**Background**

Our control laboratory teaches feedback with bench rigs that students soon outgrow. We need an experimental wheeled mobile robot that drives along a corridor while it balances a free rod about half a metre long. One is needed a year.

**Goals**

- Cruise at 0.6 m/s, parallel to one wall of a 1.8 m corridor, and see obstacles ahead.
- From rest, catch a rod that leans 8° forward or back.
- Cut the drive by itself when the rod is lost.
- Run for 30 minutes on a charge, and charge in place.
- Leave the electronics open to view and to probes.

**Constraints**

- At most 600 mm wide, so that people can pass. At most 500 mm long over the rod's full swing, and 700 mm high, to park under a bench.
- At most 6 kg, for one person to carry.
- Smooth indoor floors with door strips up to 5 mm high. Nothing may mark the floor.
- A stop control, reached from above, that cuts motor power and takes a 100 N push.
- A 10 N knock at the rod's tip, in any direction, does no damage.
- Motor supply 14.4 V nominal. Lithium cells may not be charged unattended in the laboratory.
- Materials, bought parts and outside work within EUR 2,500. There is no budget for tooling.

The maker is a university workshop with machine tools, printers, sheet-metal equipment and an electronics bench. Its usual suppliers offer casting, moulding, cutting, gears, finishing and circuit boards.

**Design reasoning**

**What catching the rod asks of the wheels**

A rod that leans 8° comes back only if its pivot accelerates faster than g × tan 8° = 0.14 g. I design for 0.3 g. I take 4.7 kg for the robot. The two motor armatures, seen through their gearing, add about 1 kg each: ½ × 0.045 kg × (10 mm)² × 35² / (52.5 mm)². The torque per wheel is then 6.7 kg × 2.9 m/s² × 0.0525 m / 2 = 0.5 N m.

The other loads are 100 N on the stop control, 10 N at the rod's tip and the 5 mm strips.

**Two driven wheels, two casters and no rear wheels**

A chassis that balances on two wheels would spend the same torque on itself and on the rod. Casters at both ends would steady it, but a strip under one of them could lift the driven wheels. I put two casters 190 mm ahead of the axle and nothing on the floor behind it.

The centre of mass should lie about 34 mm ahead of the axle and 99 mm up, an estimate still to be tested. The casters then stay down to 34/99 = 0.34 g, so the processor limits each wheel to 0.5 N m.

If the robot still rears, two skids catch it. Their soles run 7 mm above the floor, and their heels, 115 mm behind the axle, touch at 3.6°. The centre of mass would pass over the axle only at atan(34/46.5) = 36°, so the robot falls forward again. The whole weight on one heel gives 46 N × 91 mm / 1,500 mm³ = 3 MPa in the skid.

**Motors in line with the wheels**

A gear or belt stage beside the axle would narrow the robot, but it adds parts and play. The 600 mm limit leaves room for two gearmotors tail to tail, 12 mm apart, on the wheel axis. The wheels then measure 486 mm overall.

- **Speed:** a 105 mm wheel at 155 rpm, unloaded at 12 V, gives 0.85 m/s. An 80 mm wheel would give 0.65 m/s and leave almost nothing for corrections at cruise.
- **Torque:** each motor gives 0.93 N m rated, and 1.4 N m at the driver's 2.5 A limit, against the 0.5 N m needed.
- **Coupling:** two pinned hubs and a slotted acetal disc take up misalignment. At 1.4 N m each 3 mm pin carries 1.4/0.027 = 52 N. The 0.1 mm slot clearance at 13.5 mm radius, counted twice, gives 0.85° of play.
- **Keys:** 1.4 N m at 3 mm radius is 467 N. The set screw's hole leaves 4.5 × 0.8 mm of key flank, so that is 130 MPa, which the aluminium hub stands, as it yields at about 240 MPa.
- **Bearings:** two flanged bearings, 12 mm between centres, share one bore in each bearing block, so a single boring operation lines them up.

**A pivot that measures and does not hold**

The rod is a 12 × 1 mm aluminium tube on a 6 mm shaft in two ball bearings. An encoder of 1,000 lines reads it to 0.09° with fourfold counting.

The length limit sets the swing. The tip lies 505 mm above the pivot. At 30° each way the rod would need about 515 mm, and at 25° it needs about 440 mm.

Rubber-sleeved pins in the pivot block meet notches in the cheeks. A 10 N knock at the tip puts 5.05 N m / 19 mm = 265 N on two pins, or 133 N each. With 10 mm of overhang a 4 mm pin sees 212 MPa, which suits a hardened dowel. The shaft holds the block against them with 265 − 10 = 255 N, which bends it to about 46 MPa; the encoder takes almost none of it. The tube sees 10 N × 474 mm / 88 mm³ = 54 MPa at its collar.

The pivot stands 22 mm ahead of the axle, where a key reaches its plinth screws past the motors.

**One folded plate carries everything**

The base is one sheet of 3 mm aluminium 5052, laser cut and folded down along its near and far edges. A plate milled from solid would cost more and do no more. Even without its folds, half the weight at 212 mm gives 23 N × 212 mm / 360 mm³ = 14 MPa at mid-width.

The packs lie on the base. Two phenolic decks stand above them on 70 mm posts, leaving an 80 mm gap for the rod. Phenolic insulates the boards and is cheap to cut. The boards stand in open towers, where probes reach most of them.

**Processes for a single robot**

Nothing may need tooling.

- Blocks, brackets and cheeks are milled from 6061. Their outlines and bores come from one side, and the edge holes and the second recess of each bearing block follow in further set-ups.
- Hubs, wheels, posts and shafts are turned. The bearing journals are ground.
- The stand and the ranger brackets are cut and folded like the base.
- The tyres are stock O-rings stretched into a groove. A moulded tyre would need a mould.

**Power, stop and sensing**

Twelve nickel-metal hydride cells give 14.4 V and may charge unattended. A separate 7.2 V pack keeps the logic alive when the motors pull their rail down. Both charge through sockets on their boards. The two drivers together draw at most 5 A, under a 6.3 A fuse.

The stop button stands on a folded Z of sheet at the front right, with nothing above it. A 100 N push gives about 45 MPa in the stand, whose sheet yields at about 160 MPa. The button's centre lies up to 16 mm outside the line from right wheel to right caster. That tips with 1.6 N m, against about 9 N m from the robot's weight.

One ultrasonic sensor looks left at the wall. Another, and two optical rangers, look ahead. Heading comes from successive wall distances and the wheel encoders.

**Wiring, assembly and service**

Ribbons serve the motors and wheel encoders. The motor ribbons pass through a grommet inside the base's left end, away from the wheel. On any one board, two leads share a kind of plug only if swapping them does no electrical harm.

The stand and two deck posts go on the base first, then the pivot as a bench-built unit, the casters, axles, motors and wheels, and the packs. Each deck arrives with its boards and three posts. With its leads unplugged, it lifts off again after three screws from below and one from above. The harness follows, and the rod goes in last, held by one set screw.

**Check against the brief**

- **Width:** met, about 520 mm over the wire bundle that arches past the right wheel, against 600 mm.
- **Length and height:** met, about 440 mm of 500 mm with the rod's full swing, and 625 mm of 700 mm.
- **Mass:** estimated at 4.7 kg. The wiring and small parts may bring it above 5 kg; to be weighed against 6 kg.
- **Cruise at 0.6 m/s:** met on paper. The motor's back-EMF is 8.4 V, and 0.5 N m needs about 2 V more from a 12 V rail.
- **8° lean:** 0.3 g is available against 0.14 g; to be tested.
- **Wall following and obstacles:** to be tested. Only a wall on the left can be followed.
- **Lost rod:** the processor cuts the drive at a lean of 12°; to be tested.
- **30 minutes:** 2 Ah at a steady 3 A is 40 minutes; to be tested.
- **Charging:** met, in place and without lithium cells.
- **Open electronics:** met for view, and for probes on every signal that the port board exchanges with the processor. The port board lies 12 mm under the processor board and can be reached only beyond its edge. On the margin that stands out there, 20 test pins therefore repeat the 20 lines of the header between the two boards. They take 25.4 mm of the 27.8 mm left free beside the plugs, at the cost of 20 more tracks in the board's layout.
- **5 mm strips:** the skids clear them by 2 mm. With the casters on a strip, the heels sink by 5 mm × 113/178 = 3.2 mm and stay off the floor. Climbing shifts weight off the casters and takes about 43 N × 22.4 mm / 2 = 0.48 N m a wheel, close to the 0.5 N m limit. At 5 kg it would take 0.48 × 5 / 4.7 = 0.51 N m, just past it. The processor's limit must then rise, yet stay under the 0.59 N m that lifts the casters; to be tested, long heels included, at the robot's final weight.
- **No floor marks:** to be tested with the tyres, casters and skids. Black NBR can scuff a pale floor; if it does, pale polyurethane O-rings must replace the tyres.
- **Stop control:** met. Its 10 A contact breaks the supply of both drivers, which draw 5 A at most; it takes the 100 N push and is reached from above.
- **10 N knock:** to be tested. The stresses above are safe: the tube yields at about 170 MPa, the shaft at 240 MPa and the hardened pins above 1,000 MPa. Heels 50 mm behind the axle and casters 160 mm ahead of it would make a 44 N robot that a steady 10 N topples: backward, 10 N × 0.54 m = 5.4 N m against 44 N × 63 mm = 2.8 N m of weight over the heels; forward, 10 N × 0.58 m = 5.8 N m against 44 N × 117 mm = 5.1 N m over the trailing casters. That is why the heels reach 115 mm back and the apron carries the casters 190 mm ahead. Backward, 10 N × 0.56 m = 5.6 N m then meets 46 N × 141 mm = 6.5 N m, and forward, 5.8 N m meets 46 N × 144 mm = 6.6 N m. Sideways, 10 N × 0.625 m = 6.3 N m meets about 9 N m, and each pivot bearing sees 5.05 N m / 47 mm = 107 N, of about 400 N allowed at rest. A sudden push also throws the robot onto its heels with some speed, which these sums leave out. That energy has to be worked out before release, and the heels lengthened if they can't absorb it.
- **Supply:** met, 14.4 V.
- **Cost:** not costed. The folded base, stock gearmotors, O-ring tyres and absence of tooling serve it, but prices for materials, bought parts and outside work must still be added up against EUR 2,500.

Some weak spots stay open. There is no brake, so the robot coasts after a stop; the laboratory has yet to say how far it may. Coupling and gearhead play lies between motor encoder and wheel; if the balance hunts, the coupling disc needs tighter slots. Four rigid floor contacts need the casters levelled, and an uneven floor can still unload one; a rocking caster mount would cure that, but isn't in the model yet, and it needs close stops, or a push on the stop button would tip the robot. The earth lead sags to about 12 mm above the floor and could snag, so it must be shortened and tied up under the base.

design.py (build123d, millimetres) builds the pieces and their assembly, and ends with product, the parts list, where each made piece names the folder of its shop programs. Its other words: bodies: what moves as one, the first standing still; joins: how the copies of a body hold; joints: a tree, each at 0 in the pose drawn; stops: copies that meet at the end of a range; couples: gears, screws, belts and cables; rolls: how it runs on the floor; cables: drawn only; order: each copy with the way it comes from, and how far; show: about six seconds of the product at work; along: threaded on before the wire is fixed; yearly: how many are made in a year; spec: the ratings, loads, sizes and flows of such a product; drives: what moves each axis. Part 1 of 2:

FILE: design.py
"""Wheeled laboratory robot that balances a free rod while it follows a corridor wall."""
import math

from build123d import *


# x runs along the wheel axis, y forward, z up. Of each pair, the left copy comes first.
sides = (-1, 1)
pitch = {3: 0.5, 4: 0.7, 8: 1.25}
clearance = {3: 3.4, 4: 4.5, 8: 9}
lead_in, mouth_chamfer = 0.5, 0.3
slip = 0.03  # comes off a shaft that slides into a reamed hole
press = 0.02  # comes off a hole that grips a dowel
bearing_grip = 0.01  # comes off a bearing's seat (M7)
bearing_slip = 0.01  # comes off a shaft that slides through its bearings (g6)
dowel_d, dowel_depth, dowel_slip = 3, 6, 3.1  # a dowel is tight in one piece and slides into the other
dowel_hole = dowel_d - press
key_size, key_length, key_sunk, keyway_depth = 2, 10, 1.2, 1  # DIN 6885 A, for shafts of 6 to 8

# Wheels
track = 476
tyre_bore, tyre_cord = 95, 5  # an O-ring 90 x 5, as it is stretched on the rim
rim_d, rim_width = 101, 10
wheel_hub_d, wheel_hub_length = 22, 8
dish_d, dish_depth = 86, 4
window_d, window_circle, windows = 8, 64, 12  # lightening holes, too small for a finger
axle_z = tyre_bore / 2 + tyre_cord
wheel_x = track / 2 - rim_width / 2 - wheel_hub_length

# Base
base_length, base_thickness, base_bend, flange_height = 440, 3, 3, 17
base_top, base_near, base_far = 94, -30, 70
apron_length, apron_far = 352, 210
base_corner = 4
base_under = base_top - base_thickness
grommet_place, grommet_hole, grommet_bore = (-205, 41), 20, 16  # the motor ribbons pass through the base here, away from the wheel
tie_holes, tie_hole = [(-48, -12), (97, -21)], 4  # under the harness ties
ribbon_tie_holes = [(-201, 2), (-100, 41)]  # one tie holds the motor ribbons inside the base's left end, the other hangs below the base
earth_place, lug_d, lug_thickness, lug_barrel, lug_reach = (-92, 0), 8, 0.8, 3.6, 13
tie_loop, tie_centre, tie_width, tie_thickness = 16, (-9, 9.5), 3.6, 1

# Stand on the apron: the stop button on top, level with the controller, and the logic switch on its side
stand_place, stand_width, stand_height, stand_foot, stand_head = (172, 122), 44, 95, 26, 46
stand_holes = [(-18, s * 13) for s in sides]
button_x, button_thread, button_hole, button_notch, button_key = 25, 22, 22.3, 24.1, 3.2  # IEC 60947-5-1 panel hole with its key notch
button_depth, button_height, knob_d, button_nut = 41, 30, 30, (26, 3)
switch_z, switch_bush = 28, 6
switch_hole = switch_bush + 0.2

# Bearing blocks, motor brackets and skids
hanger_width, hanger_screw_y = 48, 19
hanger_dowel_y, hanger_thread = 9, 11
hanger_top = base_under - axle_z
block_x, block_thickness, block_drop, block_corner = 206, 12, 38.5, 8
boss_d, block_length = 24, 17
axle_bearing, race_flange = (8, 16, 5), (18, 1.1)  # F688Z
axle_seat = axle_bearing[1] - bearing_grip
flange_recess = race_flange[0] + 0.4
oil_hole = 3
bracket_x, bracket_thickness, bracket_drop = 151, 10, 26.5
skid_width, skid_toe, skid_heel, skid_height, skid_bevel = 25, 27, 115, 19, 2  # the toe lies ahead of the axle, the heel behind it
skid_screw_y, skid_grip, skid_counterbore = 14, 11, 8
skid_z = axle_z - bracket_drop - skid_height

# Gearmotors
gear_d, gear_length, gear_flange, adapter_d, adapter_length = 36, 54, 8, 34, 5
gear_pilot, gear_circle, gear_thread = 19, 26, 6
shaft_d, shaft_length, flat_depth, flat_length = 6, 30, 0.5, 8
motor_d, motor_length, counter_length = 30, 68, 18
# Winding 2.4 ohm and 21 mNm/A, gearing 80%: rated torque takes 1.7 A, and the peak is what the drivers' current limit gives; the speed is the unloaded one at 12 V.
gear_ratio, wheel_rpm, wheel_rated, wheel_peak = 35, 155, 0.93, 1.4
motor_volts, motor_amps = 14.4, 2.5  # the motor rail, and the current limit of each driver
motor_face = gear_length + adapter_length
motor_tail = motor_face + motor_length
motor_plug, motor_plug_height = (17, 8), 22
motor_tie_x = 47

# Wheel couplings and axles
coupling_x, coupling_d, coupling_flange = 186, 35, 5
hub_d, hub_length, nose_d, nose_length = 22, 17.9, 10, 2
hub_screw_z = 10.5
disc_d, disc_thickness, disc_gap, disc_bore = 34, 4, 4.2, 8
pin_circle, pin_length, pin_seat, slot_width, slot_root = 27, 8, 4.5, 3.1, 12
axle_x, axle_end, axle_step, axle_shoulder_d = 189, 239, 206.5, 10

# Casters
caster_x, caster_y, caster_trail, caster_height = 160, 190, 12, 44
roller_d, roller_width, caster_pin, caster_stem = 32, 14, 5, 15
caster_post_d, caster_post_z, caster_post_thread, lock_nut_height = 20, 50, 14, 4  # each stem can be set 2 up or 1 down

# Rod pivot
pivot_y, pivot_z = 22, 120
rod_swing = 25  # each way
plinth_left, plinth_right, plinth_width, plinth_thickness = -75, 40, 60, 5
plinth_screws = [(x, y) for x in (-44, 6) for y in (0, 22)]  # ahead of the motors, where a key reaches them from below
plinth_top = base_top + plinth_thickness
foot = plinth_top - pivot_z
ear_height, ear_screw_y, inside_r = 6, 25, 3.5
upright_dowel_y = 12
cheek_x, cheek_thickness, cheek_width, cheek_top = 21, 10, 34, 23
pivot_bearing, cheek_bore = (6, 13, 5), 11  # 686
pivot_seat = pivot_bearing[1] - bearing_grip
stop_radius, stop_pin_d, stop_pin_length, stop_pin_x, sleeve_d, notch_floor = 21, 4, 24, 8.5, 8, 14
sleeve_bore = 3.5  # stretched over the stop pin
notch_width = 2 * stop_radius * math.sin(math.radians(rod_swing)) + sleeve_d
pivot_width, pivot_depth, pivot_top = 32, 24, 29
socket_d, socket_depth, socket_screw = 16, 20, 19
spacer_d, spacer_thickness, spacer_nose_d, spacer_nose = 30, 4.8, 8, 0.5
cap_d, cap_thickness = 26, 4
cap_spigot, cap_press = 3, 0.04
pivot_shaft_d, pivot_shaft_ends = pivot_bearing[0] - bearing_slip, (-42, 27)
collar_d, collar_thickness, ferrule_bore = 22, 2, 12.1
rod_d, rod_wall, rod_length = 12, 1, 492
tip_height = 4
tip_spigot_d, tip_spigot = 9.8, 10
rod_z = pivot_z + pivot_top - socket_depth
mount_x, mount_thickness, mount_width = -68, 8, 40
encoder_d, encoder_length, encoder_shaft = 38, 39, 22
encoder_pilot, encoder_circle = 20, 30
beam_x, beam_d, beam_length, beam_screw = -54, 19, 21, 4

# Packs
sub_c_d, motor_pack_length, motor_pack_place = 23, 88, (98, 15)
aa_d, logic_pack_length, logic_pack_place = 14.5, 50, (-151, 46)
strap_width, strap_thickness, strap_slot = 25, 1.5, (3, 25.5)
pack_heights = (2 * sub_c_d, 2 * aa_d)

# Decks
post_d, post_length, post_thread = 8, 70, 9
deck_width, deck_gap, deck_near, deck_far, deck_thickness = 180, 80, -15, 70, 3
deck_under = base_top + post_length
deck_top = deck_under + deck_thickness
# The first post of each deck stays on the base and is undone from above; the others are undone from below and lift off with the deck.
left_posts = [(-130, -9), (-201, 17), (-201, 59), (-70, 59)]
right_posts = [(47, -6), (201, 17), (201, 59), (47, 62)]

# Boards: outlines about the middle of their holes, and the spacers below each one
board_thickness, board_hole = 1.6, 3.2
small_outline = [(-25, -38), (25, -38), (25, 38), (-25, 38)]
notched_outline = [(-25, -38), (-12, -38), (-12, -32.5), (-2, -32.5), (-2, -38), *small_outline[1:]]  # the notch lets a deck screw and its key pass
carrier_outline = [(-25, -16), (25, -16), (25, 8), (-25, 8)]
power_outline = [(-51, -38), (51, -38), (51, 38), (-51, 38)]
processor_outline = [(-51, -38), (51, -38), (51, 52), (-51, 52)]
port_outline = [(-51, -38), (51, -38), (51, -26), (75, -26), (75, 52), (-51, 52)]
small_holes = [(x, y) for y in (-34, 34) for x in (-21, 21)]
large_holes = [(x, y) for y in (-34, 34) for x in (-46, 46)]
carrier_holes = [(-21, 0), (21, 0)]
ranger_foot_holes = [(-6, 12), (-6, 28)]
outlines = {
    "Sonar carrier": (carrier_outline, carrier_holes),
    "Driver board": (notched_outline, small_holes),
    "Ranger board": (notched_outline, small_holes + ranger_foot_holes),
    "Regulator board": (small_outline, small_holes),
    "Angle board": (small_outline, small_holes),
    "Link board": (small_outline, small_holes),
    "Power board": (power_outline, large_holes),
    "Port board": (port_outline, large_holes),
    "Processor board": (processor_outline, large_holes),
}
board_masks = {name: "#1c3a3c" if holes is large_holes else "#b8935a" for name, (_, holes) in outlines.items()}
tower_y, spacer_stud, spacer_flats, tube_d = 28, 6, 5.5, 6
nut_height, tower_rod_length, tower_rod_top = 2.4, 145, 304
front_sonar, side_sonar = Location((-190, 56, 0)), Location((-196, 18, 0), (0, 0, 90))
driver_towers = [Location((-123, tower_y, 0)), Location((-67, tower_y, 0))]
rod_tower, controller = Location((77, tower_y, 0)), Location((168, tower_y, 0))
tie_post_length = 30
towers = [  # place, holes, height of its foot, (spacer, board) from the deck up
    (side_sonar, carrier_holes, deck_top, [(20, "Sonar carrier-2")]),
    (front_sonar, carrier_holes, deck_top, [(60, "Sonar carrier-1")]),
    (driver_towers[0], small_holes, deck_top, [(8, "Driver board-1"), (45, "Ranger board-1")]),
    (driver_towers[1], small_holes, deck_top, [(8, "Driver board-2"), (45, "Ranger board-2")]),
    (controller, large_holes, deck_top, [(8, "Power board-1"), (30, "Port board-1"), (12, "Processor board-1")]),
    (rod_tower, small_holes, deck_top + nut_height, [(22, "Regulator board-1"), (50, "Angle board-1"), (30, "Link board-1")]),
]

# Upright connectors, each a header with its plug: ways, pitch, width, depth, mated height (JST XH, PH and VH, DIN 41651)
xh_plugs = {f"{word} way plug": ways for ways, word in enumerate(("Two", "Three", "Four", "Five", "Six", "Seven"), 2)}
connector_sizes = {
    **{kind: (ways, 2.5, 2.5 * ways + 2.4, 5.8, 9.8) for kind, ways in xh_plugs.items()},
    "Switch plug": (2, 2, 5.9, 4.5, 8),
    "Power plug": (2, 3.96, 7.9, 8.5, 16.5),
    "Ribbon plug": (10, 1.27, 20.3, 8.9, 15),
    "Earth plug": (1, 0, 4, 4, 13),
}
ribbon_exit = 12
# Connectors that lie at a board's edge and face out: pitch, width, length on the board, length beyond its edge, height (XT30, Mini-Fit Jr, JST VH, DC 5.5 x 2.1)
edge_sizes = {
    "Pack plug": (5, 10.2, 9, 8, 5.2),
    "Stop plug": (4.2, 5.4, 12.8, 10, 10),
    "Feed plug": (3.96, 7.9, 13, 5, 8.5),
    "Charge socket": (0, 9, 14.4, 0, 11),
}
pin_holes = {  # x, y and diameter of the larger pins and pegs
    "Power plug": [(s * 1.98, 0, 1.7) for s in sides],
    "Pack plug": [(s * x, y, d) for s in sides for x, y, d in ((2.5, -13.1, 1.9), (5.5, -3.1, 1))],
    "Stop plug": [(0, -6.6, 3), (0, -13.9, 1.8), (0, -19.4, 1.8)],
    "Feed plug": [(s * 1.98, -14.9, 1.7) for s in sides],
    "Charge socket": [(0, -13.7, 1.6), (0, -7.7, 1.6), (-4.7, -10.7, 1.6)],
}
# On any one board, two leads share a kind of plug only if they may change places. Every XH plug has ground on pin 2, and its supply, if any, on pin 1.
connectors = {  # reference: kind, x, y, angle
    "Sonar carrier": {"J1": ("Four way plug", 9, -11, 0)},
    "Driver board": {"J1": ("Power plug", 11, 31, 0), "J2": ("Ribbon plug", -6, 32, 0), "J3": ("Seven way plug", 2, -24, 90)},
    "Ranger board": {"J1": ("Three way plug", -13, -25, 90), "J2": ("Three way plug", 17, 6, 0)},
    "Regulator board": {"J1": ("Two way plug", -11, -32, 0), "J2": ("Switch plug", -7, 32, 0), "J3": ("Three way plug", 9, 32, 0), "J4": ("Charge socket", 9, -38, 180)},
    "Angle board": {"J1": ("Six way plug", 10, -2, 0), "J2": ("Five way plug", -10, 6, 0)},
    "Link board": {"J1": ("Six way plug", 13, 21, 90)},
    "Power board": {"J1": ("Pack plug", 4, 38, 0), "J2": ("Stop plug", 28, 38, 0), "J3": ("Feed plug", -36, 38, 0), "J4": ("Feed plug", -18, 38, 0),
                    "J5": ("Charge socket", 35, -38, 180), "J6": ("Earth plug", -41, -24, 0)},
    "Port board": {"J2": ("Ribbon plug", 69, -12, -90), "J3": ("Ribbon plug", 69, 14, -90),
                   "J4": ("Seven way plug", 58, -14, 90), "J5": ("Seven way plug", 58, 8.5, 90), "J6": ("Four way plug", 58, 27.5, -90), "J7": ("Four way plug", 58, 43, -90)},
    "Processor board": {"J1": ("Six way plug", 30, 34, 90), "J2": ("Five way plug", 36, -18, -90), "J3": ("Three way plug", -36, 46, 180), "J4": ("Three way plug", -23, 46, 0),
                        "J5": ("Three way plug", 44, 46, 0)},
}
fuse_peg_hole, sink_tag_hole, sink_tag_pitch = 2.7, 1.5, 17.8
fuse_places = {"Regulator board": (-15, -3), "Power board": (13, -28)}
plugged_from_below = ("Sonar carrier",)
stack_place, stack_size = (8, 30), (25.4, 5.1, 12)  # 2 x 10 header at 2.54
test_place, test_size, test_pin = (69, 38.3), (5.1, 25.4, 2.5), (0.64, 0.64, 8.5)  # the same lines again, on the port board's open margin
choke_place, choke_d, choke_bore, choke_width = (6, -30), 21.6, 6, 9  # on the angle board, beside its capacitor
capacitor_place, capacitor_d, capacitor_height = (-12.5, -25), 12.5, 15

# Sensors and bridges
sonar_size, sonar_socket, can_d, can_length, can_pitch = (43, 1.6, 20), (11, 5, 11), 16, 12, 26
sonar_place = (0, 4.5)
ranger_size, ranger_place, ranger_lift = (22, 30, 29), (-6, 20), 4.5
ranger_holes = [(8, 5), (8, 25)]
angle_thickness, angle_bend, angle_width, angle_foot, angle_height = 1.5, 1.5, 28, 19, 34
sink_size, sink_place, sink_back, sink_fins = (28, 16, 30), (3, 2), 4, 6
bridge_size, bridge_tab, bridge_hole_z = (20, 4.5, 11), 1.6, 21  # TO-220-11

on_floor = (Align.CENTER, Align.CENTER, Align.MIN)
hanging = (Align.CENTER, Align.CENTER, Align.MAX)


# ---------------------------------------------------------------- features that several pieces share

def half_section(*points):
    """Half of a turned outline, as (radius, z), to revolve about Z."""
    with BuildSketch(Plane.XZ) as half:
        Polygon(*points, align=None)
    return half.sketch


def blind_hole(d, depth):
    """A hole with the drill's point, down from the origin."""
    with BuildPart() as hole:
        revolve(half_section((0, 0), (d / 2, 0), (d / 2, -depth), (0, -depth - 0.3 * d)), Axis.Z)
    return hole.part


def core_depth(d, depth):
    return depth + 4 * pitch[d]


def tapped_hole(d, depth):
    """A blind thread with the core hole that runs on below it, down from the origin."""
    with BuildPart() as hole:
        Cylinder(d / 2, depth, align=hanging)
        add(blind_hole(d - pitch[d], core_depth(d, depth)))
    return hole.part


def facing(origin, way):
    """A place whose z points along way."""
    return Plane(origin, z_dir=way).location


def key_slot(d, z):
    """The floor of a key's seat, on the +x side of a shaft along Z."""
    with BuildSketch(Plane.YZ.offset(d / 2 - key_sunk)) as slot:
        with Locations((0, z)):
            SlotOverall(key_length, key_size, rotation=90)
    return slot.sketch


def keyway(d):
    """The groove in the +x side of a bore along Z."""
    with BuildSketch() as groove:
        Rectangle(d / 2 + keyway_depth, key_size, align=(Align.MIN, Align.CENTER))
    return groove.sketch


def on_circle(diameter, count, start=0):
    turns = [math.radians(start + 360 * k / count) for k in range(count)]
    return [(diameter / 2 * math.cos(t), diameter / 2 * math.sin(t)) for t in turns]


gear_screws = on_circle(gear_circle, 4, 45)
coupling_pins = on_circle(pin_circle, 2, 90)
encoder_screws = on_circle(encoder_circle, 3, 90)
strap_slots = [(x + s * (length + strap_thickness) / 2, y) for (x, y), length in ((motor_pack_place, motor_pack_length), (logic_pack_place, logic_pack_length)) for s in sides]
hanger_x = [s * x for s in sides for x in (block_x + block_thickness / 2, bracket_x + bracket_thickness / 2)]
hanger_screws = [(x, s * hanger_screw_y) for x in hanger_x for s in sides]
hanger_dowels = [(x, s * hanger_dowel_y) for x in hanger_x for s in sides]
upright_x = [mount_x + mount_thickness / 2] + [s * (cheek_x + cheek_thickness / 2) for s in sides]
upright_screws = [(x, s * ear_screw_y) for x in upright_x for s in sides]
upright_dowels = [(x, s * upright_dowel_y) for x in upright_x for s in sides]
stand_screws = [(stand_place[0] + x, stand_place[1] + y) for x, y in stand_holes]
base_holes = {  # diameter: places
    clearance[4]: hanger_screws + left_posts + right_posts + stand_screws + [earth_place] + [(x, pivot_y + y) for x, y in plinth_screws],
    clearance[8]: [(s * caster_x, caster_y) for s in sides],
    grommet_hole: [grommet_place],
    tie_hole: tie_holes + ribbon_tie_holes,
}


def tower_holes(side):
    """Where the towers of one side stand on their deck."""
    feet = [(place * Location(hole)).position for place, holes, _, _ in towers for hole in holes]
    return [(p.X, p.Y) for p in feet if p.X * side > 0]


# ---------------------------------------------------------------- chassis

def base_outline(near, far):
    """The plan of the base, from its near edge to the far edge of its apron."""
    with BuildSketch() as plan:
        with Locations((0, near)):
            Rectangle(base_length, base_far - near, align=(Align.CENTER, Align.MIN))
            Rectangle(apron_length, far - near, align=(Align.CENTER, Align.MIN))
        fillet(plan.vertices().filter_by_position(Axis.Y, base_far - 1, base_far + 1), base_corner)
    return plan.sketch


def make_base():
    outer, low = base_bend + base_thickness, base_thickness - flange_height
    with BuildPart() as base:
        with BuildSketch(Plane.YZ) as channel:
            with Locations((base_near, low)):
                Rectangle(apron_far - base_near, flange_height, align=Align.MIN)
            fillet(channel.vertices().group_by(Axis.Y)[-1], outer)
            with Locations((base_near + base_thickness, -2 * flange_height)):
                RectangleRounded(apron_far - base_near - 2 * base_thickness, 2 * flange_height, base_bend, align=Align.MIN, mode=Mode.SUBTRACT)
        extrude(amount=base_length, both=True)
        extrude(base_outline(base_near - 1, apron_far + 1), amount=2 * flange_height, both=True, mode=Mode.INTERSECT)
        with BuildSketch():
            for d, places in base_holes.items():
                with Locations(*places):
                    Circle(d / 2)
            with Locations(*hanger_dowels):
                Circle(dowel_slip / 2)
            with Locations(*strap_slots):
                Rectangle(*strap_slot)
        extrude(amount=base_thickness, mode=Mode.SUBTRACT)
    return base.part


def button_cutout():
    with BuildSketch() as cutout:
        Circle(button_hole / 2)
        Rectangle(button_key, button_notch - button_hole / 2, align=(Align.CENTER, Align.MIN))
    return cutout.sketch


def make_switch_stand():
    """A Z of the base's sheet, about the middle of its upright: the foot points to -x, the head to +x."""
    half, outer = base_thickness / 2, base_bend + base_thickness
    with BuildPart() as stand:
        with BuildSketch(Plane.XZ) as section:
            Polygon((-stand_foot, 0), (half, 0), (half, stand_height - base_thickness), (stand_head, stand_height - base_thickness),
                    (stand_head, stand_height), (-half, stand_height), (-half, base_thickness), (-stand_foot, base_thickness), align=None)
            for x, z, radius in ((half, 0, outer), (-half, base_thickness, base_bend), (-half, stand_height, outer), (half, stand_height - base_thickness, base_bend)):
                fillet(section.vertices().sort_by_distance((x, z, 0))[0], radius)
        extrude(amount=stand_width / 2, both=True)
        ends = stand.edges().filter_by(Axis.Z).group_by(Axis.X)
        fillet(ends[0] + ends[-1], base_corner)
        with Locations(*stand_holes):
            Cylinder(clearance[4] / 2, base_thickness, align=on_floor, mode=Mode.SUBTRACT)
        with Locations(facing((0, 0, switch_z), (1, 0, 0))):
            Cylinder(switch_hole / 2, base_thickness, mode=Mode.SUBTRACT)
        extrude(Location((button_x, 0, stand_height)) * button_cutout(), amount=-base_thickness, mode=Mode.SUBTRACT)
    return stand.part


def hanger_profile(drop, corner):
    """A plate that hangs from the base, about the wheel axis."""
    with BuildSketch() as profile:
        with Locations((0, -drop)):
            Rectangle(hanger_width, drop + hanger_top, align=(Align.CENTER, Align.MIN))
        if corner:
            fillet(profile.vertices().group_by(Axis.Y)[0], corner)
    return profile.sketch


def make_bearing_block():
    """One bore takes both bearings; the flange of each stops in a recess, with its shield outward."""
    with BuildPart() as block:
        extrude(hanger_profile(block_drop, block_corner), amount=block_thickness)
        Cylinder(boss_d / 2, block_length, align=on_floor)
        Hole(axle_seat / 2)
        with Locations(facing((0, 0, block_length), (0, 0, 1)), facing((0, 0, 0), (0, 0, -1))):
            Hole(flange_recess / 2, race_flange[1])
        chamfer(block.edges().filter_by(lambda e: e.is_closed).group_by(SortBy.RADIUS)[0], mouth_chamfer)
        with Locations(*[facing((s * hanger_screw_y, hanger_top, block_thickness / 2), (0, 1, 0)) for s in sides]):
            add(tapped_hole(4, hanger_thread), mode=Mode.SUBTRACT)
        with Locations(*[facing((s * hanger_dowel_y, hanger_top, block_thickness / 2), (0, 1, 0)) for s in sides]):
            add(blind_hole(dowel_hole, dowel_depth), mode=Mode.SUBTRACT)
        with Locations(facing((0, 0, block_length / 2), (1, 0, 0))):
            Cylinder(oil_hole / 2, hanger_width, mode=Mode.SUBTRACT)
    return block.part


def make_motor_bracket():
    with BuildPart() as bracket:
        extrude(hanger_profile(bracket_drop, 0), amount=bracket_thickness)
        Hole(gear_pilot / 2)
        chamfer(bracket.edges().filter_by(GeomType.CIRCLE), mouth_chamfer)
        with Locations(*gear_screws):
            Hole(clearance[3] / 2)
        middle = bracket_thickness / 2
        with Locations(*[facing((s * hanger_screw_y, hanger_top, middle), (0, 1, 0)) for s in sides], *[facing((s * skid_screw_y, -bracket_drop, middle), (0, -1, 0)) for s in sides]):
            add(tapped_hole(4, hanger_thread), mode=Mode.SUBTRACT)
        with Locations(*[facing((s * hanger_dowel_y, hanger_top, middle), (0, 1, 0)) for s in sides]):
            add(blind_hole(dowel_hole, dowel_depth), mode=Mode.SUBTRACT)
    return bracket.part


def skid_profile():
    with BuildSketch() as profile:
        with Locations(((skid_heel - skid_toe) / 2, 0)):
            RectangleRounded(skid_heel + skid_toe, skid_width, skid_bevel + 1)
    return profile.sketch


def make_skid():
    """Its sole, which faces +z here, runs 7 above the floor; its heel, toward +x, catches a backward tip at 3.6 degrees."""
    with BuildPart() as skid:
        extrude(skid_profile(), amount=skid_height)
        chamfer(skid.edges().group_by(Axis.Z)[-1], skid_bevel)
        with Locations(*[(s * skid_screw_y, 0, skid_height) for s in sides]):
            CounterBoreHole(clearance[4] / 2, skid_counterbore / 2, skid_height - skid_grip)
    return skid.part


def make_caster_post():
    length = base_under - caster_post_z
    with BuildPart() as post:
        Cylinder(caster_post_d / 2, length, align=on_floor)
        chamfer(post.edges().filter_by(GeomType.CIRCLE), lead_in)
        Hole((8 - pitch[8]) / 2)
        Cylinder(8 / 2, caster_post_thread, align=on_floor, mode=Mode.SUBTRACT)
        with Locations((0, 0, length)):
            Cylinder(8 / 2, caster_post_thread, align=hanging, mode=Mode.SUBTRACT)
    return post.part


def make_deck_post():
    with BuildPart() as post:
        Cylinder(post_d / 2, post_length, align=on_floor)
        chamfer(post.edges().filter_by(GeomType.CIRCLE), lead_in)
        with Locations(facing((0, 0, post_length), (0, 0, 1)), facing((0, 0, 0), (0, 0, -1))):
            add(tapped_hole(4, post_thread), mode=Mode.SUBTRACT)
    return post.part


def deck_profile(side):
    with BuildSketch() as profile:
        with Locations((side * (deck_gap + deck_width) / 2, (deck_near + deck_far) / 2)):
            RectangleRounded(deck_width, deck_far - deck_near, 1)
    return profile.sketch


def deck(side, posts):
    with BuildPart() as plate:
        extrude(deck_profile(side), amount=deck_thickness)
        with Locations(*posts):
            Hole(clearance[4] / 2)
        with Locations(*tower_holes(side)):
            Hole(clearance[3] / 2)
    return plate.part


def make_left_deck():
    return deck(-1, left_posts)


def make_right_deck():
    return deck(1, right_posts)


# ---------------------------------------------------------------- wheel drives

def make_wheel():
    length = wheel_hub_length + rim_width
    with BuildPart() as wheel:
        Cylinder(wheel_hub_d / 2, wheel_hub_length, align=on_floor)
        with Locations((0, 0, wheel_hub_length)):
            Cylinder(rim_d / 2, rim_width, align=on_floor)
        with Locations((0, 0, length)):
            Hole(dish_d / 2, dish_depth)
        Hole(axle_bearing[0] / 2)
        rounds = wheel.edges().filter_by(GeomType.CIRCLE)
        chamfer(rounds.group_by(Axis.Z)[0] + rounds.group_by(SortBy.RADIUS)[-1], lead_in)
        with Locations((0, 0, wheel_hub_length + rim_width / 2)):
            Torus((tyre_bore + tyre_cord) / 2, tyre_cord / 2, mode=Mode.SUBTRACT)  # for the O-ring
        with BuildSketch(Plane.XY.offset(wheel_hub_length + rim_width / 2)):
            Circle(rim_d)
            Circle((tyre_bore + tyre_cord) / 2, mode=Mode.SUBTRACT)
        extrude(amount=tyre_cord / 2, both=True, mode=Mode.SUBTRACT)
        with Locations(*on_circle(window_circle, windows)):
            Hole(window_d / 2)
        extrude(keyway(axle_bearing[0]), amount=length, mode=Mode.SUBTRACT)
        with Locations(facing((0, 0, wheel_hub_length / 2), (1, 0, 0))):
            Cylinder(4 / 2, wheel_hub_d / 2, align=on_floor, mode=Mode.SUBTRACT)  # M4
    return wheel.part


axle_steps = [  # diameter, where it ends
    (shaft_d - slip, axle_step - axle_x),
    (axle_bearing[0] - bearing_slip, block_x + block_length - axle_x),
    (axle_shoulder_d, wheel_x - axle_x),
    (axle_bearing[0] - slip, axle_end - axle_x),
]
axle_keys = [  # nominal diameter, middle of the key
    (shaft_d, coupling_x + disc_gap / 2 + hub_screw_z - axle_x),
    (axle_bearing[0], wheel_x + 1 + key_length / 2 - axle_x),
]
output_key = (shaft_d, coupling_x - disc_gap / 2 - hub_screw_z - bracket_x)


def make_axle():
    with BuildPart() as axle:
        start = 0
        for d, end in axle_steps:
            with Locations((0, 0, start)):
                Cylinder(d / 2, end - start, align=on_floor)
            start = end
        rounds = axle.edges().filter_by(GeomType.CIRCLE).group_by(Axis.Z)
        chamfer(rounds[0] + rounds[-1] + [rounds[1].sort_by(SortBy.RADIUS)[-1]], lead_in)
        for seat in axle_keys:
            extrude(key_slot(*seat), amount=key_size, mode=Mode.SUBTRACT)
    return axle.part


def make_coupling_hub():
    """The key carries the torque; the set screw bears on the key and takes out its play."""
    with BuildPart() as hub:
        Cylinder(coupling_d / 2, coupling_flange, align=on_floor)
        Cylinder(hub_d / 2, hub_length - nose_length, align=on_floor)
        Cylinder(nose_d / 2, hub_length, align=on_floor)
        Hole(shaft_d / 2)
        rounds = hub.edges().filter_by(GeomType.CIRCLE).group_by(Axis.Z)
        chamfer([level.sort_by(SortBy.RADIUS)[-1] for level in rounds[:3]], lead_in)
        with Locations(*coupling_pins):
            Hole(dowel_hole / 2)
        extrude(keyway(shaft_d), amount=hub_length, mode=Mode.SUBTRACT)
        with Locations(facing((0, 0, hub_screw_z), (1, 0, 0))):
            Cylinder(4 / 2, hub_d / 2, align=on_floor, mode=Mode.SUBTRACT)  # M4
    return hub.part


def make_coupling_disc():
    """The pins of each hub slide in one pair of its slots, as in an Oldham coupling."""
    with BuildPart() as disc:
        with BuildSketch():
            Circle(disc_d / 2)
            Circle(disc_bore / 2, mode=Mode.SUBTRACT)
            with PolarLocations((slot_root + disc_d / 2) / 2, 4):
                SlotCenterToCenter(disc_d / 2 - slot_root, slot_width, mode=Mode.SUBTRACT)
        extrude(amount=disc_thickness)
    return disc.part


def make_gearhead_flange():
    with BuildPart() as flange:
        Cylinder(gear_d / 2, gear_flange, align=hanging)
        Cylinder((gear_pilot - slip) / 2, 3, align=on_floor)
        chamfer(flange.edges().group_by(Axis.Z)[-1], lead_in)
        Hole((shaft_d + 0.04) / 2)
        with Locations(*gear_screws):
            Hole(3 / 2, gear_thread + 1)
    return flange.part


def make_gearhead_housing():
    with BuildPart() as housing:
        with BuildSketch(Plane.XY.offset(-gear_length)):
            Circle(gear_d / 2)
            Circle(gear_d / 2 - 3, mode=Mode.SUBTRACT)
        extrude(amount=gear_length - gear_flange)
    return housing.part


def make_gearhead_adapter():
    with BuildPart() as adapter:
        with Locations((0, 0, -gear_length)):
            Cylinder(adapter_d / 2, adapter_length, align=hanging)
        Hole(5)
    return adapter.part


def make_gearhead_output():
    with BuildPart() as output:
        with Locations((0, 0, -gear_flange - 0.2)):
            Cylinder(gear_d / 2 - 3.5, gear_length - gear_flange - 0.4, align=hanging)
            Cylinder((shaft_d - slip) / 2, shaft_length + gear_flange + 0.2, align=on_floor)
        chamfer(output.edges().group_by(Axis.Z)[-1], lead_in)
        with Locations((0, 0, -gear_length)):
            Cylinder(4.3, 12, align=on_floor, mode=Mode.SUBTRACT)
        extrude(key_slot(*output_key), amount=key_size, mode=Mode.SUBTRACT)
    return output.part


def motor_can(face, length, room_d):
    """A closed can on the motor's axis, with a ribbon plug on top at its tail."""
    with BuildPart() as can:
        with Locations((0, 0, -face)):
            Cylinder(motor_d / 2, length, align=hanging)
        chamfer(can.edges().filter_by(GeomType.CIRCLE), lead_in)
        with Locations((0, 0, -face - length + 0.5)):
            Box(motor_plug[1], motor_plug_height, motor_plug[0], align=(Align.CENTER, Align.MIN, Align.MIN))
        with Locations((0, 0, -face - 4)):
            Cylinder(room_d / 2, length - 8, align=hanging, mode=Mode.SUBTRACT)
        Hole(1.53)
    return can.part


def make_motor_case():
    return motor_can(motor_face, motor_length, 21)


def make_motor_encoder():
    return motor_can(motor_tail, counter_length, 24)


def make_motor_rotor():
    """Sun pinion, armature, commutator and code disc on one shaft."""
    with BuildPart() as rotor:
        for d, face, length in ((3, gear_length - 11, motor_tail + counter_length - gear_length + 9), (8, gear_length - 11, 10), (20, motor_face + 4.2, motor_length - 22),
                                (8, motor_tail - 18, 13.8), (22, motor_tail + counter_length / 2, 1)):
            with Locations((0, 0, -face)):
                Cylinder(d / 2, length, align=hanging)
    return rotor.part


def make_caster_stem():
    with BuildPart() as stem:
        revolve(half_section((0, caster_stem), (3.4, caster_stem), (4, caster_stem - 0.6), (4, 0), (11, 0), (13, -2), (13, -3.9), (4, -3.9), (4, -7.1), (9, -7.1), (9, -9), (0, -9)), Axis.Z)
    return stem.part


def make_caster_fork():
    axis = (-caster_trail, roller_d / 2 - caster_height)
    with BuildPart() as fork:
        with BuildSketch(Plane.YZ):
            with Locations(axis):
                Circle(6)
            with Locations((0, -6)):
                Rectangle(20, 2)
            make_hull()
        extrude(amount=roller_width / 2 + 2.5, both=True)
        Box(roller_width + 1, 4 * roller_d, 4 * roller_d, mode=Mode.SUBTRACT)
        with Locations((0, 0, -4)):
            Cylinder(14, 3, align=hanging)
            Cylinder(4.05, 3, align=hanging, mode=Mode.SUBTRACT)
        with Locations((0, 0, -7)):
            Cylinder(9.3, 2.3, align=hanging, mode=Mode.SUBTRACT)
        with Locations(facing((0, *axis), (1, 0, 0))):
            Cylinder(caster_pin / 2, roller_width + 8)
    return fork.part


def make_caster_roller():
    with BuildPart() as roller:
        Cylinder(roller_d / 2, roller_width)
        fillet(roller.edges().filter_by(GeomType.CIRCLE), 3)
        Cylinder(5, roller_width + 0.8)
        Hole(caster_pin / 2 + 0.05)
    return roller.part


# ---------------------------------------------------------------- rod pivot

def plinth_profile():
    with BuildSketch() as profile:
        with Locations(((plinth_left + plinth_right) / 2, 0)):
            RectangleRounded(plinth_right - plinth_left, plinth_width, 2)
    return profile.sketch


def make_pivot_plinth():
    with BuildPart() as plinth:
        extrude(plinth_profile(), amount=plinth_thickness)
        with Locations(*upright_screws, *plinth_screws):
            Hole(4 / 2)  # M4
        with Locations(*upright_dowels):
            Hole(dowel_hole / 2)
    return plinth.part


def upright_profile(width, top):
    """A plate with two ears that stands on the plinth, about the pivot axis."""
    with BuildSketch() as profile:
        with Locations((0, foot)):
            Rectangle(plinth_width, ear_height, align=(Align.CENTER, Align.MIN))
            Rectangle(width, top - foot, align=(Align.CENTER, Align.MIN))
        fillet(profile.vertices().group_by(Axis.Y)[1].sort_by(Axis.X)[1:3], inside_r)
    return profile.sketch


def cheek_profile():
    with BuildSketch() as profile:
        add(upright_profile(cheek_width, cheek_top))
        with Locations((0, notch_floor)):
            RectangleRounded(notch_width, cheek_top, inside_r, align=(Align.CENTER, Align.MIN), mode=Mode.SUBTRACT)
        fillet(profile.vertices().group_by(Axis.Y)[-1], 1.5)
    return profile.sketch


def mount_profile():
    with BuildSketch() as profile:
        add(upright_profile(cheek_width, 0))
        Circle(mount_width / 2)
        fillet([v for v in profile.vertices() if abs(abs(v.X) - cheek_width / 2) < 0.01 and abs(math.hypot(v.X, v.Y) - mount_width / 2) < 0.01], inside_r)
    return profile.sketch


def upright(profile, thickness):
    with BuildPart() as plate:
        extrude(profile, amount=thickness)
        with Locations(*[facing((s * ear_screw_y, foot, thickness / 2), (0, 1, 0)) for s in sides]):
            Cylinder(clearance[4] / 2, ear_height, align=on_floor, mode=Mode.SUBTRACT)
        with Locations(*[facing((s * upright_dowel_y, foot, thickness / 2), (0, -1, 0)) for s in sides]):
            add(blind_hole(dowel_slip, dowel_depth), mode=Mode.SUBTRACT)
    return plate.part


def make_pivot_cheek():
    with BuildPart() as cheek:
        add(upright(cheek_profile(), cheek_thickness))
        Hole(cheek_bore / 2)
        Cylinder(pivot_seat / 2, pivot_bearing[2], align=on_floor, mode=Mode.SUBTRACT)
        mouths = cheek.edges().filter_by(lambda e: e.is_closed and e.length > math.pi * sleeve_d).group_by(Axis.Z)
        chamfer(mouths[0] + mouths[-1], mouth_chamfer)
    return cheek.part


def make_encoder_mount():
    with BuildPart() as mount:
        add(upright(mount_profile(), mount_thickness))
        Hole(encoder_pilot / 2)
        chamfer(mount.edges().filter_by(lambda e: e.is_closed and e.length > math.pi * sleeve_d), mouth_chamfer)
        with Locations(*encoder_screws):
            Hole(clearance[3] / 2)
    return mount.part


def pivot_profile():
    with BuildSketch() as profile:
        Circle(pivot_depth / 2)
        Rectangle(pivot_depth, pivot_top, align=(Align.CENTER, Align.MIN))
    return profile.sketch


def make_pivot_block():
    with BuildPart() as block:
        extrude(pivot_profile(), amount=pivot_width / 2, both=True)
        Hole(pivot_bearing[0] / 2)
        with Locations((0, stop_radius)):
            Hole((stop_pin_d - press) / 2)
        with Locations(facing((0, pivot_top, 0), (0, 1, 0))):
            Hole(socket_d / 2, socket_depth)
        with Locations(*[facing((0, y, 0), (1, 0, 0)) for y in (0, socket_screw)]):
            Cylinder(4 / 2, pivot_depth / 2, align=on_floor, mode=Mode.SUBTRACT)  # M4
    return block.part


pivot_flats = [0, beam_x + beam_length - beam_screw]


def make_pivot_shaft():
    left, right = pivot_shaft_ends
    with BuildPart() as shaft:
        with Locations((0, 0, left)):
            Cylinder(pivot_shaft_d / 2, right - left, align=on_floor)
        chamfer(shaft.edges().filter_by(GeomType.CIRCLE), lead_in)
        with Locations(*[(pivot_bearing[0] / 2 - flat_depth, 0, z) for z in pivot_flats]):
            Box(1, pivot_bearing[0], flat_length, align=(Align.MIN, Align.CENTER, Align.CENTER), mode=Mode.SUBTRACT)
    return shaft.part


def make_pivot_spacer():
    with BuildPart() as spacer:
        Cylinder(spacer_d / 2, spacer_thickness - spacer_nose, align=on_floor)
        chamfer(spacer.edges().filter_by(GeomType.CIRCLE), lead_in)
        Cylinder(spacer_nose_d / 2, spacer_thickness, align=on_floor)
        Hole((pivot_bearing[0] + 0.2) / 2)
    return spacer.part


def make_bearing_cap():
    with BuildPart() as cap:
        Cylinder(cap_d / 2, cap_thickness, align=hanging)
        Cylinder((cheek_bore + cap_press) / 2, cap_spigot, align=on_floor)
        rounds = cap.edges().filter_by(GeomType.CIRCLE).group_by(Axis.Z)
        chamfer(rounds[0] + rounds[-1], lead_in)
    return cap.part


def make_ferrule():
    with BuildPart() as ferrule:
        Cylinder(collar_d / 2, collar_thickness, align=hanging)
        Cylinder((socket_d - 2 * slip) / 2, socket_depth - 1, align=on_floor)
        rounds = ferrule.edges().filter_by(GeomType.CIRCLE).group_by(Axis.Z)
        chamfer(rounds[0] + rounds[-1], lead_in)
        Hole(ferrule_bore / 2)
    return ferrule.part


def make_rod():
    with BuildPart() as rod:
        with BuildSketch():
            Circle(rod_d / 2)
            Circle(rod_d / 2 - rod_wall, mode=Mode.SUBTRACT)
        extrude(amount=rod_length)
    return rod.part


def make_tip_plug():
    with BuildPart() as plug:
        Cylinder(rod_d / 2, tip_height, align=hanging)
        Cylinder(tip_spigot_d / 2, tip_spigot, align=on_floor)
        rounds = plug.edges().filter_by(GeomType.CIRCLE).group_by(Axis.Z)
        chamfer(rounds[0] + rounds[-1], lead_in)
    return plug.part


def make_angle_encoder():
    with BuildPart() as case:
        Cylinder(encoder_d / 2, encoder_length, align=hanging)
        fillet(case.edges().group_by(Axis.Z)[0], 2)
        Cylinder((encoder_pilot - slip) / 2, 5, align=on_floor)
        chamfer(case.edges().group_by(Axis.Z)[-1], lead_in)
        with Locations((0, 0, -10)):
            Cylinder(encoder_d / 2 - 3, 12, align=hanging, mode=Mode.SUBTRACT)
        with Locations((0, 0, 5)):
            Hole((shaft_d + 0.04) / 2, 16)
        with Locations(*encoder_screws):
            Hole(3 / 2, 7)
    return case.part


def make_encoder_shaft():
    with BuildPart() as shaft:
        with Locations((0, 0, -10.2)):
            Cylinder((shaft_d - slip) / 2, encoder_shaft + 10.2, align=on_floor)
            Cylinder(5, 5, align=hanging)
        with Locations((0, 0, -15.2)):
            Cylinder(encoder_d / 2 - 4, 1, align=hanging)
        chamfer(shaft.edges().group_by(Axis.Z)[-1], lead_in)
        with Locations((shaft_d / 2 - flat_depth, 0, encoder_shaft)):
            Box(1, shaft_d, flat_length, align=(Align.MIN, Align.CENTER, Align.MAX), mode=Mode.SUBTRACT)
    return shaft.part


def make_beam_coupling():
    with BuildPart() as coupling:
        Cylinder(beam_d / 2, beam_length, align=on_floor)
        chamfer(coupling.edges().filter_by(GeomType.CIRCLE), lead_in)
        Hole(shaft_d / 2)
        for k in range(4):
            with Locations(Location((0, 0, beam_length / 2 + 1.6 * (k - 1.5)), (0, 0, 180 * k))):
                with Locations((-beam_d / 4, 0)):
                    Box(beam_d, beam_d, 0.5, align=(Align.MIN, Align.CENTER, Align.CENTER), mode=Mode.SUBTRACT)
        with Locations(*[facing((0, 0, z), (1, 0, 0)) for z in (beam_screw, beam_length - beam_screw)]):
            Cylinder(3 / 2, beam_d / 2, align=on_floor, mode=Mode.SUBTRACT)
    return coupling.part


# ---------------------------------------------------------------- boards, sensors and supply

def board(name):
    outline, holes = outlines[name]
    with BuildPart() as laminate:
        with BuildSketch() as plan:
            Polygon(*outline, align=None)
            fillet(plan.vertices(), 1)
            with Locations(*holes):
                Circle(board_hole / 2, mode=Mode.SUBTRACT)
            for kind, x, y, angle in connectors[name].values():
                for u, v, d in pin_holes.get(kind, []):
                    with Locations(Location((x, y), angle)), Locations((u, v)):
                        Circle(d / 2, mode=Mode.SUBTRACT)
            if name in fuse_places:
                with Locations(fuse_places[name]):
                    Circle(fuse_peg_hole / 2, mode=Mode.SUBTRACT)
            if name == "Driver board":
                with Locations(sink_place), GridLocations(sink_tag_pitch, 0, 2, 1):
                    Circle(sink_tag_hole / 2, mode=Mode.SUBTRACT)
        extrude(amount=board_thickness)
    return laminate.part


def make_sonar_carrier():
    return board("Sonar carrier")


def make_driver_board():
    return board("Driver board")


def make_ranger_board():
    return board("Ranger board")


def make_regulator_board():
    return board("Regulator board")


def make_angle_board():
    return board("Angle board")


def make_link_board():
    return board("Link board")


def make_power_board():
    return board("Power board")


def make_port_board():
    return board("Port board")


def make_processor_board():
    return board("Processor board")


def make_ranger_bracket():
    """An angle whose upright's inner face lies at x = 0."""
    with BuildPart() as bracket:
        with BuildSketch(Plane.XZ) as section:
            with Locations((angle_thickness, 0)):
                Rectangle(angle_foot + angle_thickness, angle_thickness, align=(Align.MAX, Align.MIN))
                Rectangle(angle_thickness, angle_height, align=(Align.MAX, Align.MIN))
            fillet(section.vertices().sort_by_distance((0, angle_thickness, 0))[0], angle_bend)
            fillet(section.vertices().sort_by_distance((angle_thickness, 0, 0))[0], angle_bend + angle_thickness)
        extrude(amount=angle_width / 2, both=True)
        with Locations(*bracket_foot_holes):
            Hole(clearance[3] / 2)
        with Locations(*[facing((0, y, ranger_lift + z), (1, 0, 0)) for y, z in ranger_holes]):
            Cylinder(clearance[3] / 2, angle_thickness, align=on_floor, mode=Mode.SUBTRACT)
    return bracket.part


bracket_origin = (ranger_place[0] + ranger_size[0] / 2, ranger_place[1])
bracket_foot_holes = [(x - bracket_origin[0], y - bracket_origin[1]) for x, y in ranger_foot_holes]


def make_optical_ranger():
    """It looks along +y; its mounting face lies at x = 0."""
    width, depth, height = ranger_size
    with BuildPart() as ranger:
        Box(*ranger_size, align=(Align.MAX, Align.CENTER, Align.MIN))
        chamfer(ranger.edges().filter_by(Axis.Y).group_by(Axis.Z)[-1].sort_by(Axis.X)[-1], 2)
        fillet(ranger.edges().filter_by(Axis.Z).group_by(Axis.X)[0], 2)
        with Locations(*[facing((-width / 2, depth / 2, z), (0, 1, 0)) for z in (0.28 * height, 0.72 * height)]):
            Hole(5.5, 2)
        with Locations(*[(3 - width, -depth / 2, z) for z in (13, 19, 25)]):
            Box(11, 3, 2.5, align=(Align.MIN, Align.CENTER, Align.CENTER), mode=Mode.SUBTRACT)
        with Locations(*[facing((0, y, z), (1, 0, 0)) for y, z in ranger_holes]):
            Hole(3 / 2, 7)
    return ranger.part


def make_sonar_socket():
    with BuildPart() as socket:
        Box(*sonar_socket, align=on_floor)
    return socket.part


def make_sonar_board():
    with BuildPart() as sonar:
        with Locations((0, 0, sonar_socket[2])):
            Box(*sonar_size, align=on_floor)
        with Locations(*[(x, -sonar_size[1] / 2, sonar_socket[2] + sonar_size[2] / 2) for x in (-13, 0, 13)]):
            Box(4, 1.5, 9, align=(Align.CENTER, Align.MAX, Align.CENTER))
    return sonar.part


def make_sonar_can():
    with BuildPart() as can:
        Cylinder(can_d / 2, can_length, align=on_floor)
        fillet(can.edges().group_by(Axis.Z)[-1], 0.8)
        with Locations((0, 0, can_length)):
            Hole(can_d / 2 - 1.5, 1.5)
    return can.part


def make_heat_sink():
    """Its flat back lies at y = 0, its fins point to -y."""
    width, depth, height = sink_size
    with BuildPart() as sink:
        with BuildSketch():
            Rectangle(width, sink_back, align=(Align.CENTER, Align.MAX))
            with GridLocations((width - 1.5) / (sink_fins - 1), 0, sink_fins, 1):
                Rectangle(1.5, depth, align=(Align.CENTER, Align.MAX))
        extrude(amount=height)
        with Locations(facing((0, 0, bridge_hole_z), (0, 1, 0))):
            Hole(3 / 2, depth)
    return sink.part


def make_bridge():
    """TO-220-11, with its tab at y = 0 and its leads standing on the board."""
    width, depth, height = bridge_size
    rising = (Align.CENTER, Align.MIN, Align.MIN)
    with BuildPart() as bridge:
        with Locations((0, 0, 6.5)):
            Box(*bridge_size, align=rising)
            Box(width, bridge_tab, height + 7, align=rising)
        with Locations(*[(1.7 * (k - 5), depth - 0.4, 0) for k in range(1, 11, 2)]):
            Box(0.9, 0.4, 6.5, align=rising)
        with Locations(*[(1.7 * (k - 5), depth - 0.4, 0) for k in range(0, 11, 2)]):
            with Locations((0, 5.1, 0)):
                Box(0.9, 0.4, 6.9, align=rising)
            with Locations((0, 0, 6.5)):
                Box(0.9, 5.5, 0.4, align=rising)
        with Locations(facing((0, 0, bridge_hole_z), (0, 1, 0))):
            Hole(3.8 / 2)
    return bridge.part


def make_connector(kind):
    ways, step, width, depth, height = connector_sizes[kind]
    with BuildPart() as connector:
        Box(width, depth, 0.7 * height, align=on_floor)
        Box(width - 1.6, depth - 1.6, height - 1, align=on_floor)
        with Locations((0, 0, height)):
            Box(width - 0.4, depth - 1.6, 1, align=hanging)
        with Locations((0, 0.8 - depth / 2, 1)):
            Box(2, 1, height, align=(Align.CENTER, Align.MAX, Align.MIN), mode=Mode.SUBTRACT)  # keyway
    return connector.part


def make_edge_connector(kind):
    """The board's edge lies at y = 0; a plug stands out beyond it, and a socket is open there."""
    _, width, length, beyond, height = edge_sizes[kind]
    with BuildPart() as connector:
        Box(width, length, height, align=(Align.CENTER, Align.MAX, Align.MIN))
        if beyond:
            Box(width, beyond, height, align=(Align.CENTER, Align.MIN, Align.MIN))
            with Locations((0, 0, height)):
                Box(width / 2, beyond, 1.5, align=on_floor)  # latch or grip
        else:
            with BuildSketch(Plane.XZ), Locations((0, height - width / 2)):
                Circle(6.3 / 2)
                Circle(2 / 2, mode=Mode.SUBTRACT)
            extrude(amount=9, mode=Mode.SUBTRACT)
    return connector.part


def make_supply_choke():
    """A wound ring that stands on its foot, facing along y."""
    with BuildPart() as choke:
        with BuildSketch(Plane.XZ), Locations((0, choke_d / 2 + 1)):
            Circle(choke_d / 2)
            Circle(choke_bore / 2, mode=Mode.SUBTRACT)
        extrude(amount=choke_width / 2, both=True)
        fillet(choke.edges().filter_by(GeomType.CIRCLE), 3)
        Box(choke_d / 2, choke_width, 2.5, align=on_floor)
    return choke.part


def make_supply_capacitor():
    with BuildPart() as capacitor:
        Cylinder(capacitor_d / 2, capacitor_height, align=on_floor)
        fillet(capacitor.edges().group_by(Axis.Z)[-1], 1)
        with Locations((0, 0, capacitor_height)):
            Hole(capacitor_d / 2 - 2, 0.3)
    return capacitor.part


def make_stack_header():
    with BuildPart() as header:
        Box(*stack_size, align=on_floor)
    return header.part


def make_test_pins():
    """Bare pins for probes, in parallel with the stacking header."""
    with BuildPart() as pins:
        Box(*test_size, align=on_floor)
        with GridLocations(2.54, 2.54, 2, 10):
            Box(*test_pin, align=on_floor)
    return pins.part


def cell_pack(d, length):
    """Two layers of three sticks along x in a shrunk sleeve, standing on z = 0."""
    with BuildPart() as pack:
        with BuildSketch(Plane.YZ):
            with Locations((0, d)):
                with GridLocations(d - 0.2, d, 3, 2):
                    Circle(d / 2)
                RectangleRounded(2.75 * d, 1.75 * d, 0.38 * d)
        extrude(amount=length / 2, both=True)
    return pack.part


def make_motor_pack():
    return cell_pack(sub_c_d, motor_pack_length)


def make_logic_pack():
    return cell_pack(aa_d, logic_pack_length)


def make_band(length, height, thickness, width):
    """A strap or tie drawn tight round a length x height, in the x-z plane."""
    with BuildPart() as band:
        with BuildSketch(Plane.XZ):
            RectangleRounded(length + 2 * thickness, height + 2 * thickness, thickness + 0.1)
            RectangleRounded(length, height, 0.1, mode=Mode.SUBTRACT)
        extrude(amount=width / 2, both=True)
    return band.part


def make_harness_tie():
    """A push-mount tie: its loop leans to the near edge, its split arrow snaps under the base."""
    with BuildPart() as tie:
        with BuildSketch(Plane.YZ):
            with Locations(tie_centre):
                Circle(tie_loop / 2 + tie_thickness)
                Circle(tie_loop / 2, mode=Mode.SUBTRACT)
        extrude(amount=tie_width / 2, both=True)
        Box(6, 6, 3.2, align=on_floor)
        stem = tie_hole / 2 - 0.1
        revolve(half_section((0, 0), (stem, 0), (stem, -base_thickness), (stem + 0.5, -base_thickness), (1.2, -base_thickness - 3), (0, -base_thickness - 3)), Axis.Z)
        Box(1.4, 2 * tie_hole, 2 * base_thickness, align=hanging, mode=Mode.SUBTRACT)
    return tie.part


def make_motor_tie():
    with BuildPart() as tie:
        Cylinder(motor_d / 2 + 1.2, 4.8)
        with Locations((0, -motor_d / 2)):
            Box(6, 8, 7.5, align=(Align.CENTER, Align.MAX, Align.CENTER))
        Hole(motor_d / 2)
    return tie.part


def make_grommet():
    with BuildPart() as grommet:
        bore, waist, lip = grommet_bore / 2, grommet_hole / 2, grommet_hole / 2 + 2
        revolve(half_section((bore, -2), (lip - 1, -2), (lip, 0), (waist, 0), (waist, base_thickness), (lip, base_thickness), (lip - 1, base_thickness + 2), (bore, base_thickness + 2)), Axis.Z)
    return grommet.part


def make_toggle_switch():
    with BuildPart() as switch:
        with Locations((0, 0, -base_thickness)):
            Box(13, 8, 10, align=hanging)
            Cylinder(switch_bush / 2, 8, align=on_floor)
        with Locations((0, 0, -13)), GridLocations(4, 0, 3, 1):
            Box(2, 0.8, 5.1, align=hanging)
        with Locations((0, 0, 5)):
            Cone(1.3, 1.6, 9.7, align=on_floor)
    return switch.part


def make_stop_button():
    """Collar, threaded barrel, contact housing and two lugs; the panel's face lies at z = 0."""
    barrel = button_thread / 2
    with BuildPart() as button:
        revolve(half_section((0, 8), (barrel + 1, 8), (barrel + 3, 6), (barrel + 3, 0), (barrel, 0), (barrel, -15), (barrel - 1, -16), (barrel - 1, 7 - button_depth), (0, 7 - button_depth)), Axis.Z)
        Box(button_key - 0.2, button_notch - button_hole / 2 - 0.2, base_thickness - 0.5, align=(Align.CENTER, Align.MIN, Align.MAX))
        with Locations((0, 0, -button_depth)), GridLocations(8, 0, 2, 1):
            Box(0.8, 4.8, 7, align=on_floor)
    return button.part

def make_stop_knob():
    with BuildPart() as knob:
        with Locations((0, 0, button_height)):
            Cylinder(knob_d / 2, 12, align=hanging)
        fillet(knob.edges().group_by(Axis.Z)[-1], 6)
        with Locations((0, 0, 8)):
            Cylinder(9, button_height - 12, align=on_floor)
    return knob.part


def make_earth_lug():
    """A ring terminal whose barrel points to -y."""
    with BuildPart() as lug:
        with BuildSketch():
            Circle(lug_d / 2)
            Rectangle(lug_barrel - 1, lug_reach - 1, align=(Align.CENTER, Align.MAX))
            Circle(4.3 / 2, mode=Mode.SUBTRACT)
        extrude(amount=lug_thickness)
        with Locations(facing((0, -lug_reach, lug_barrel / 2 + 0.2), (0, 1, 0))):
            Cylinder(lug_barrel / 2, lug_reach / 2, align=on_floor)
    return lug.part


# ---------------------------------------------------------------- standard parts

def shank(d, length):
    with BuildPart() as rod:
        Cylinder(d / 2, length, align=hanging)
        chamfer(rod.edges().group_by(Axis.Z)[0], 0.12 * d)
    return rod.part


def hexagon(flats):
    with BuildSketch() as outline:
        RegularPolygon(flats / 2, 6, major_radius=False)
    return outline.sketch


def make_cap_screw(d, length):
    head, key = {3: (5.5, 2.5), 4: (7, 3), 8: (13, 6)}[d]
    with BuildPart() as screw:
        Cylinder(head / 2, d, align=on_floor)
        chamfer(screw.edges().group_by(Axis.Z)[-1], 0.1 * d)
        add(shank(d, length))
        extrude(Plane.XY.offset(d) * hexagon(key), amount=-0.55 * d, mode=Mode.SUBTRACT)
    return screw.part


def make_pan_screw(length):
    with BuildPart() as screw:
        Cylinder(2.8, 2.4, align=on_floor)
        fillet(screw.edges().group_by(Axis.Z)[-1], 1.3)
        add(shank(3, length))
        with Locations(Location((0, 0, 2.4)), Location((0, 0, 2.4), (0, 0, 90))):
            Box(3, 0.6, 1.4, align=hanging, mode=Mode.SUBTRACT)
    return screw.part


def make_set_screw(d, length):
    with BuildPart() as screw:
        add(shank(d, length))
        extrude(hexagon(d / 2), amount=-0.39 * length, mode=Mode.SUBTRACT)
    return screw.part


def make_nut(d, flats, height):
    with BuildPart() as nut:
        extrude(hexagon(flats), amount=height)
        Hole(d / 2)
    return nut.part


def make_dowel(d, length):
    with BuildPart() as dowel:
        Cylinder(d / 2, length, align=on_floor)
        chamfer(dowel.edges().filter_by(GeomType.CIRCLE), 0.1 * d)
    return dowel.part


def make_tube(bore, outside, length):
    with BuildPart() as tube:
        Cylinder(outside / 2, length, align=on_floor)
        Hole(bore / 2)
    return tube.part


def make_bearing(bore, outside, width):
    race = bore + 0.32 * (outside - bore)
    return make_tube(bore, race, width), make_tube(race + 0.4, outside, width)


def make_flanged_bearing():
    inner, plain = make_bearing(*axle_bearing)
    with BuildPart() as outer:
        add(plain)
        add(make_tube(axle_bearing[1] - 1, *race_flange))
    return inner, outer.part


def make_drive_key():
    """It lies as on a shaft along Z, with its underside at x = 0."""
    with BuildPart() as key:
        extrude(key_slot(2 * key_sunk, 0), amount=key_size)
    return key.part


def make_tyre():
    with BuildPart() as tyre:
        Torus((tyre_bore + tyre_cord) / 2, tyre_cord / 2)
    return tyre.part


def make_spacer(length):
    with BuildPart() as spacer:
        extrude(hexagon(spacer_flats), amount=length)
        add(shank(3, spacer_stud))
        with Locations((0, 0, length)):
            Hole(3 / 2, spacer_stud)
    return spacer.part


# ---------------------------------------------------------------- places

def outward(side, x, y=0, z=axle_z):
    """On an axis across the robot: z points out to that side, y up."""
    return Plane((side * x, y, z), x_dir=(0, side, 0), z_dir=(side, 0, 0)).location


def on_pivot(x):
    return outward(1, x, pivot_y, pivot_z)


def at(x, y, z):
    return Location((x, y, z))


def below(x, y, z):
    return Location((x, y, z), (180, 0, 0))


def on_key(d, z):
    return at(d / 2 - key_sunk, 0, z)


def over_key(d, z, length):
    """A set screw of that length, with its tip on the key."""
    return facing((d / 2 - key_sunk + key_size + length, 0, z), (1, 0, 0))


upended, quarter, about = Location((0, 0, 0), (0, 180, 0)), Location((0, 0, 0), (0, 0, 90)), Location((0, 0, 0), (0, 0, 180))
gearmotors = [outward(s, bracket_x) for s in sides]
axles, wheels = [outward(s, axle_x) * about for s in sides], [outward(s, wheel_x) * about for s in sides]
hubs = [place for s in sides for place in (outward(s, coupling_x - disc_gap / 2) * upended * quarter, outward(s, coupling_x + disc_gap / 2) * about)]
keys = [place for motor, shaft in zip(gearmotors, axles) for place in (motor * quarter * on_key(*output_key), *[shaft * on_key(*seat) for seat in axle_keys])]
axle_bearings = [place for s in sides for place in (outward(s, block_x), outward(s, block_x + block_length) * upended)]
cheeks = [outward(s, cheek_x, pivot_y, pivot_z) for s in sides]
casters = [at(s * caster_x, caster_y, caster_height) for s in sides]
ties = [*[at(x, y, base_top) for x, y in tie_holes], at(*ribbon_tie_holes[0], base_top) * quarter * about, below(*ribbon_tie_holes[1], base_under)]
stand = at(*stand_place, base_top)
stop_button, logic_switch = stand * at(button_x, 0, stand_height), stand * outward(1, base_thickness / 2, 0, switch_z)

board_places, spacers_below = {}, {}
for place, holes, z, levels in towers:
    for length, name in levels:
        spacers_below[name] = (length, [place * at(x, y, z) for x, y in holes])
        board_places[name] = place * at(0, 0, z + length)
        z += length + board_thickness
rod_boards = [name for _, name in towers[-1][3]]
top_boards = [levels[-1][1] for _, _, _, levels in towers[:-1]]


def piece_of(copy):
    return copy.rpartition("-")[0]


def on_board(copy, x=0, y=0, z=0):
    return board_places[copy] * at(x, y, board_thickness + z)


def connector_place(copy, reference):
    _, x, y, angle = connectors[piece_of(copy)][reference]
    if piece_of(copy) in plugged_from_below:
        return board_places[copy] * at(x, y, 0) * Location((0, 0, 0), (180, 0, angle))
    return on_board(copy, x, y) * Location((0, 0, 0), (0, 0, angle))


def plugs(kind):
    """Board and place of every connector of that kind."""
    return [(copy, connector_place(copy, ref)) for copy in board_places for ref, spec in connectors[piece_of(copy)].items() if spec[0] == kind]


def spacers(length, on_rods=False):
    """The board above and the place of every spacer of that length."""
    return [(copy, place) for copy, (size, places) in spacers_below.items() for place in places if size == length and (copy in rod_boards) == on_rods]


tie_posts = [on_board("Processor board-1", *hole) for hole in large_holes[:2]]
board_screws = [(copy, on_board(copy, *hole)) for copy in top_boards for hole in outlines[piece_of(copy)][1][:4] if copy != "Processor board-1" or hole in large_holes[2:]]
sonars = [on_board(f"Sonar carrier-{k}", *sonar_place) for k in (1, 2)]
rangers = [on_board(f"Ranger board-{k}", *bracket_origin) for k in (1, 2)]
bridges = [on_board(f"Driver board-{k}", sink_place[0], sink_place[1] + sink_size[1] / 2) for k in (1, 2)]


# ---------------------------------------------------------------- harness

def terminal(place, step=0):
    """Where wires leave a part: the point, their way out, the line of their pins and its pitch."""
    plane = Plane(place)
    return plane.origin, plane.z_dir, plane.x_dir, step
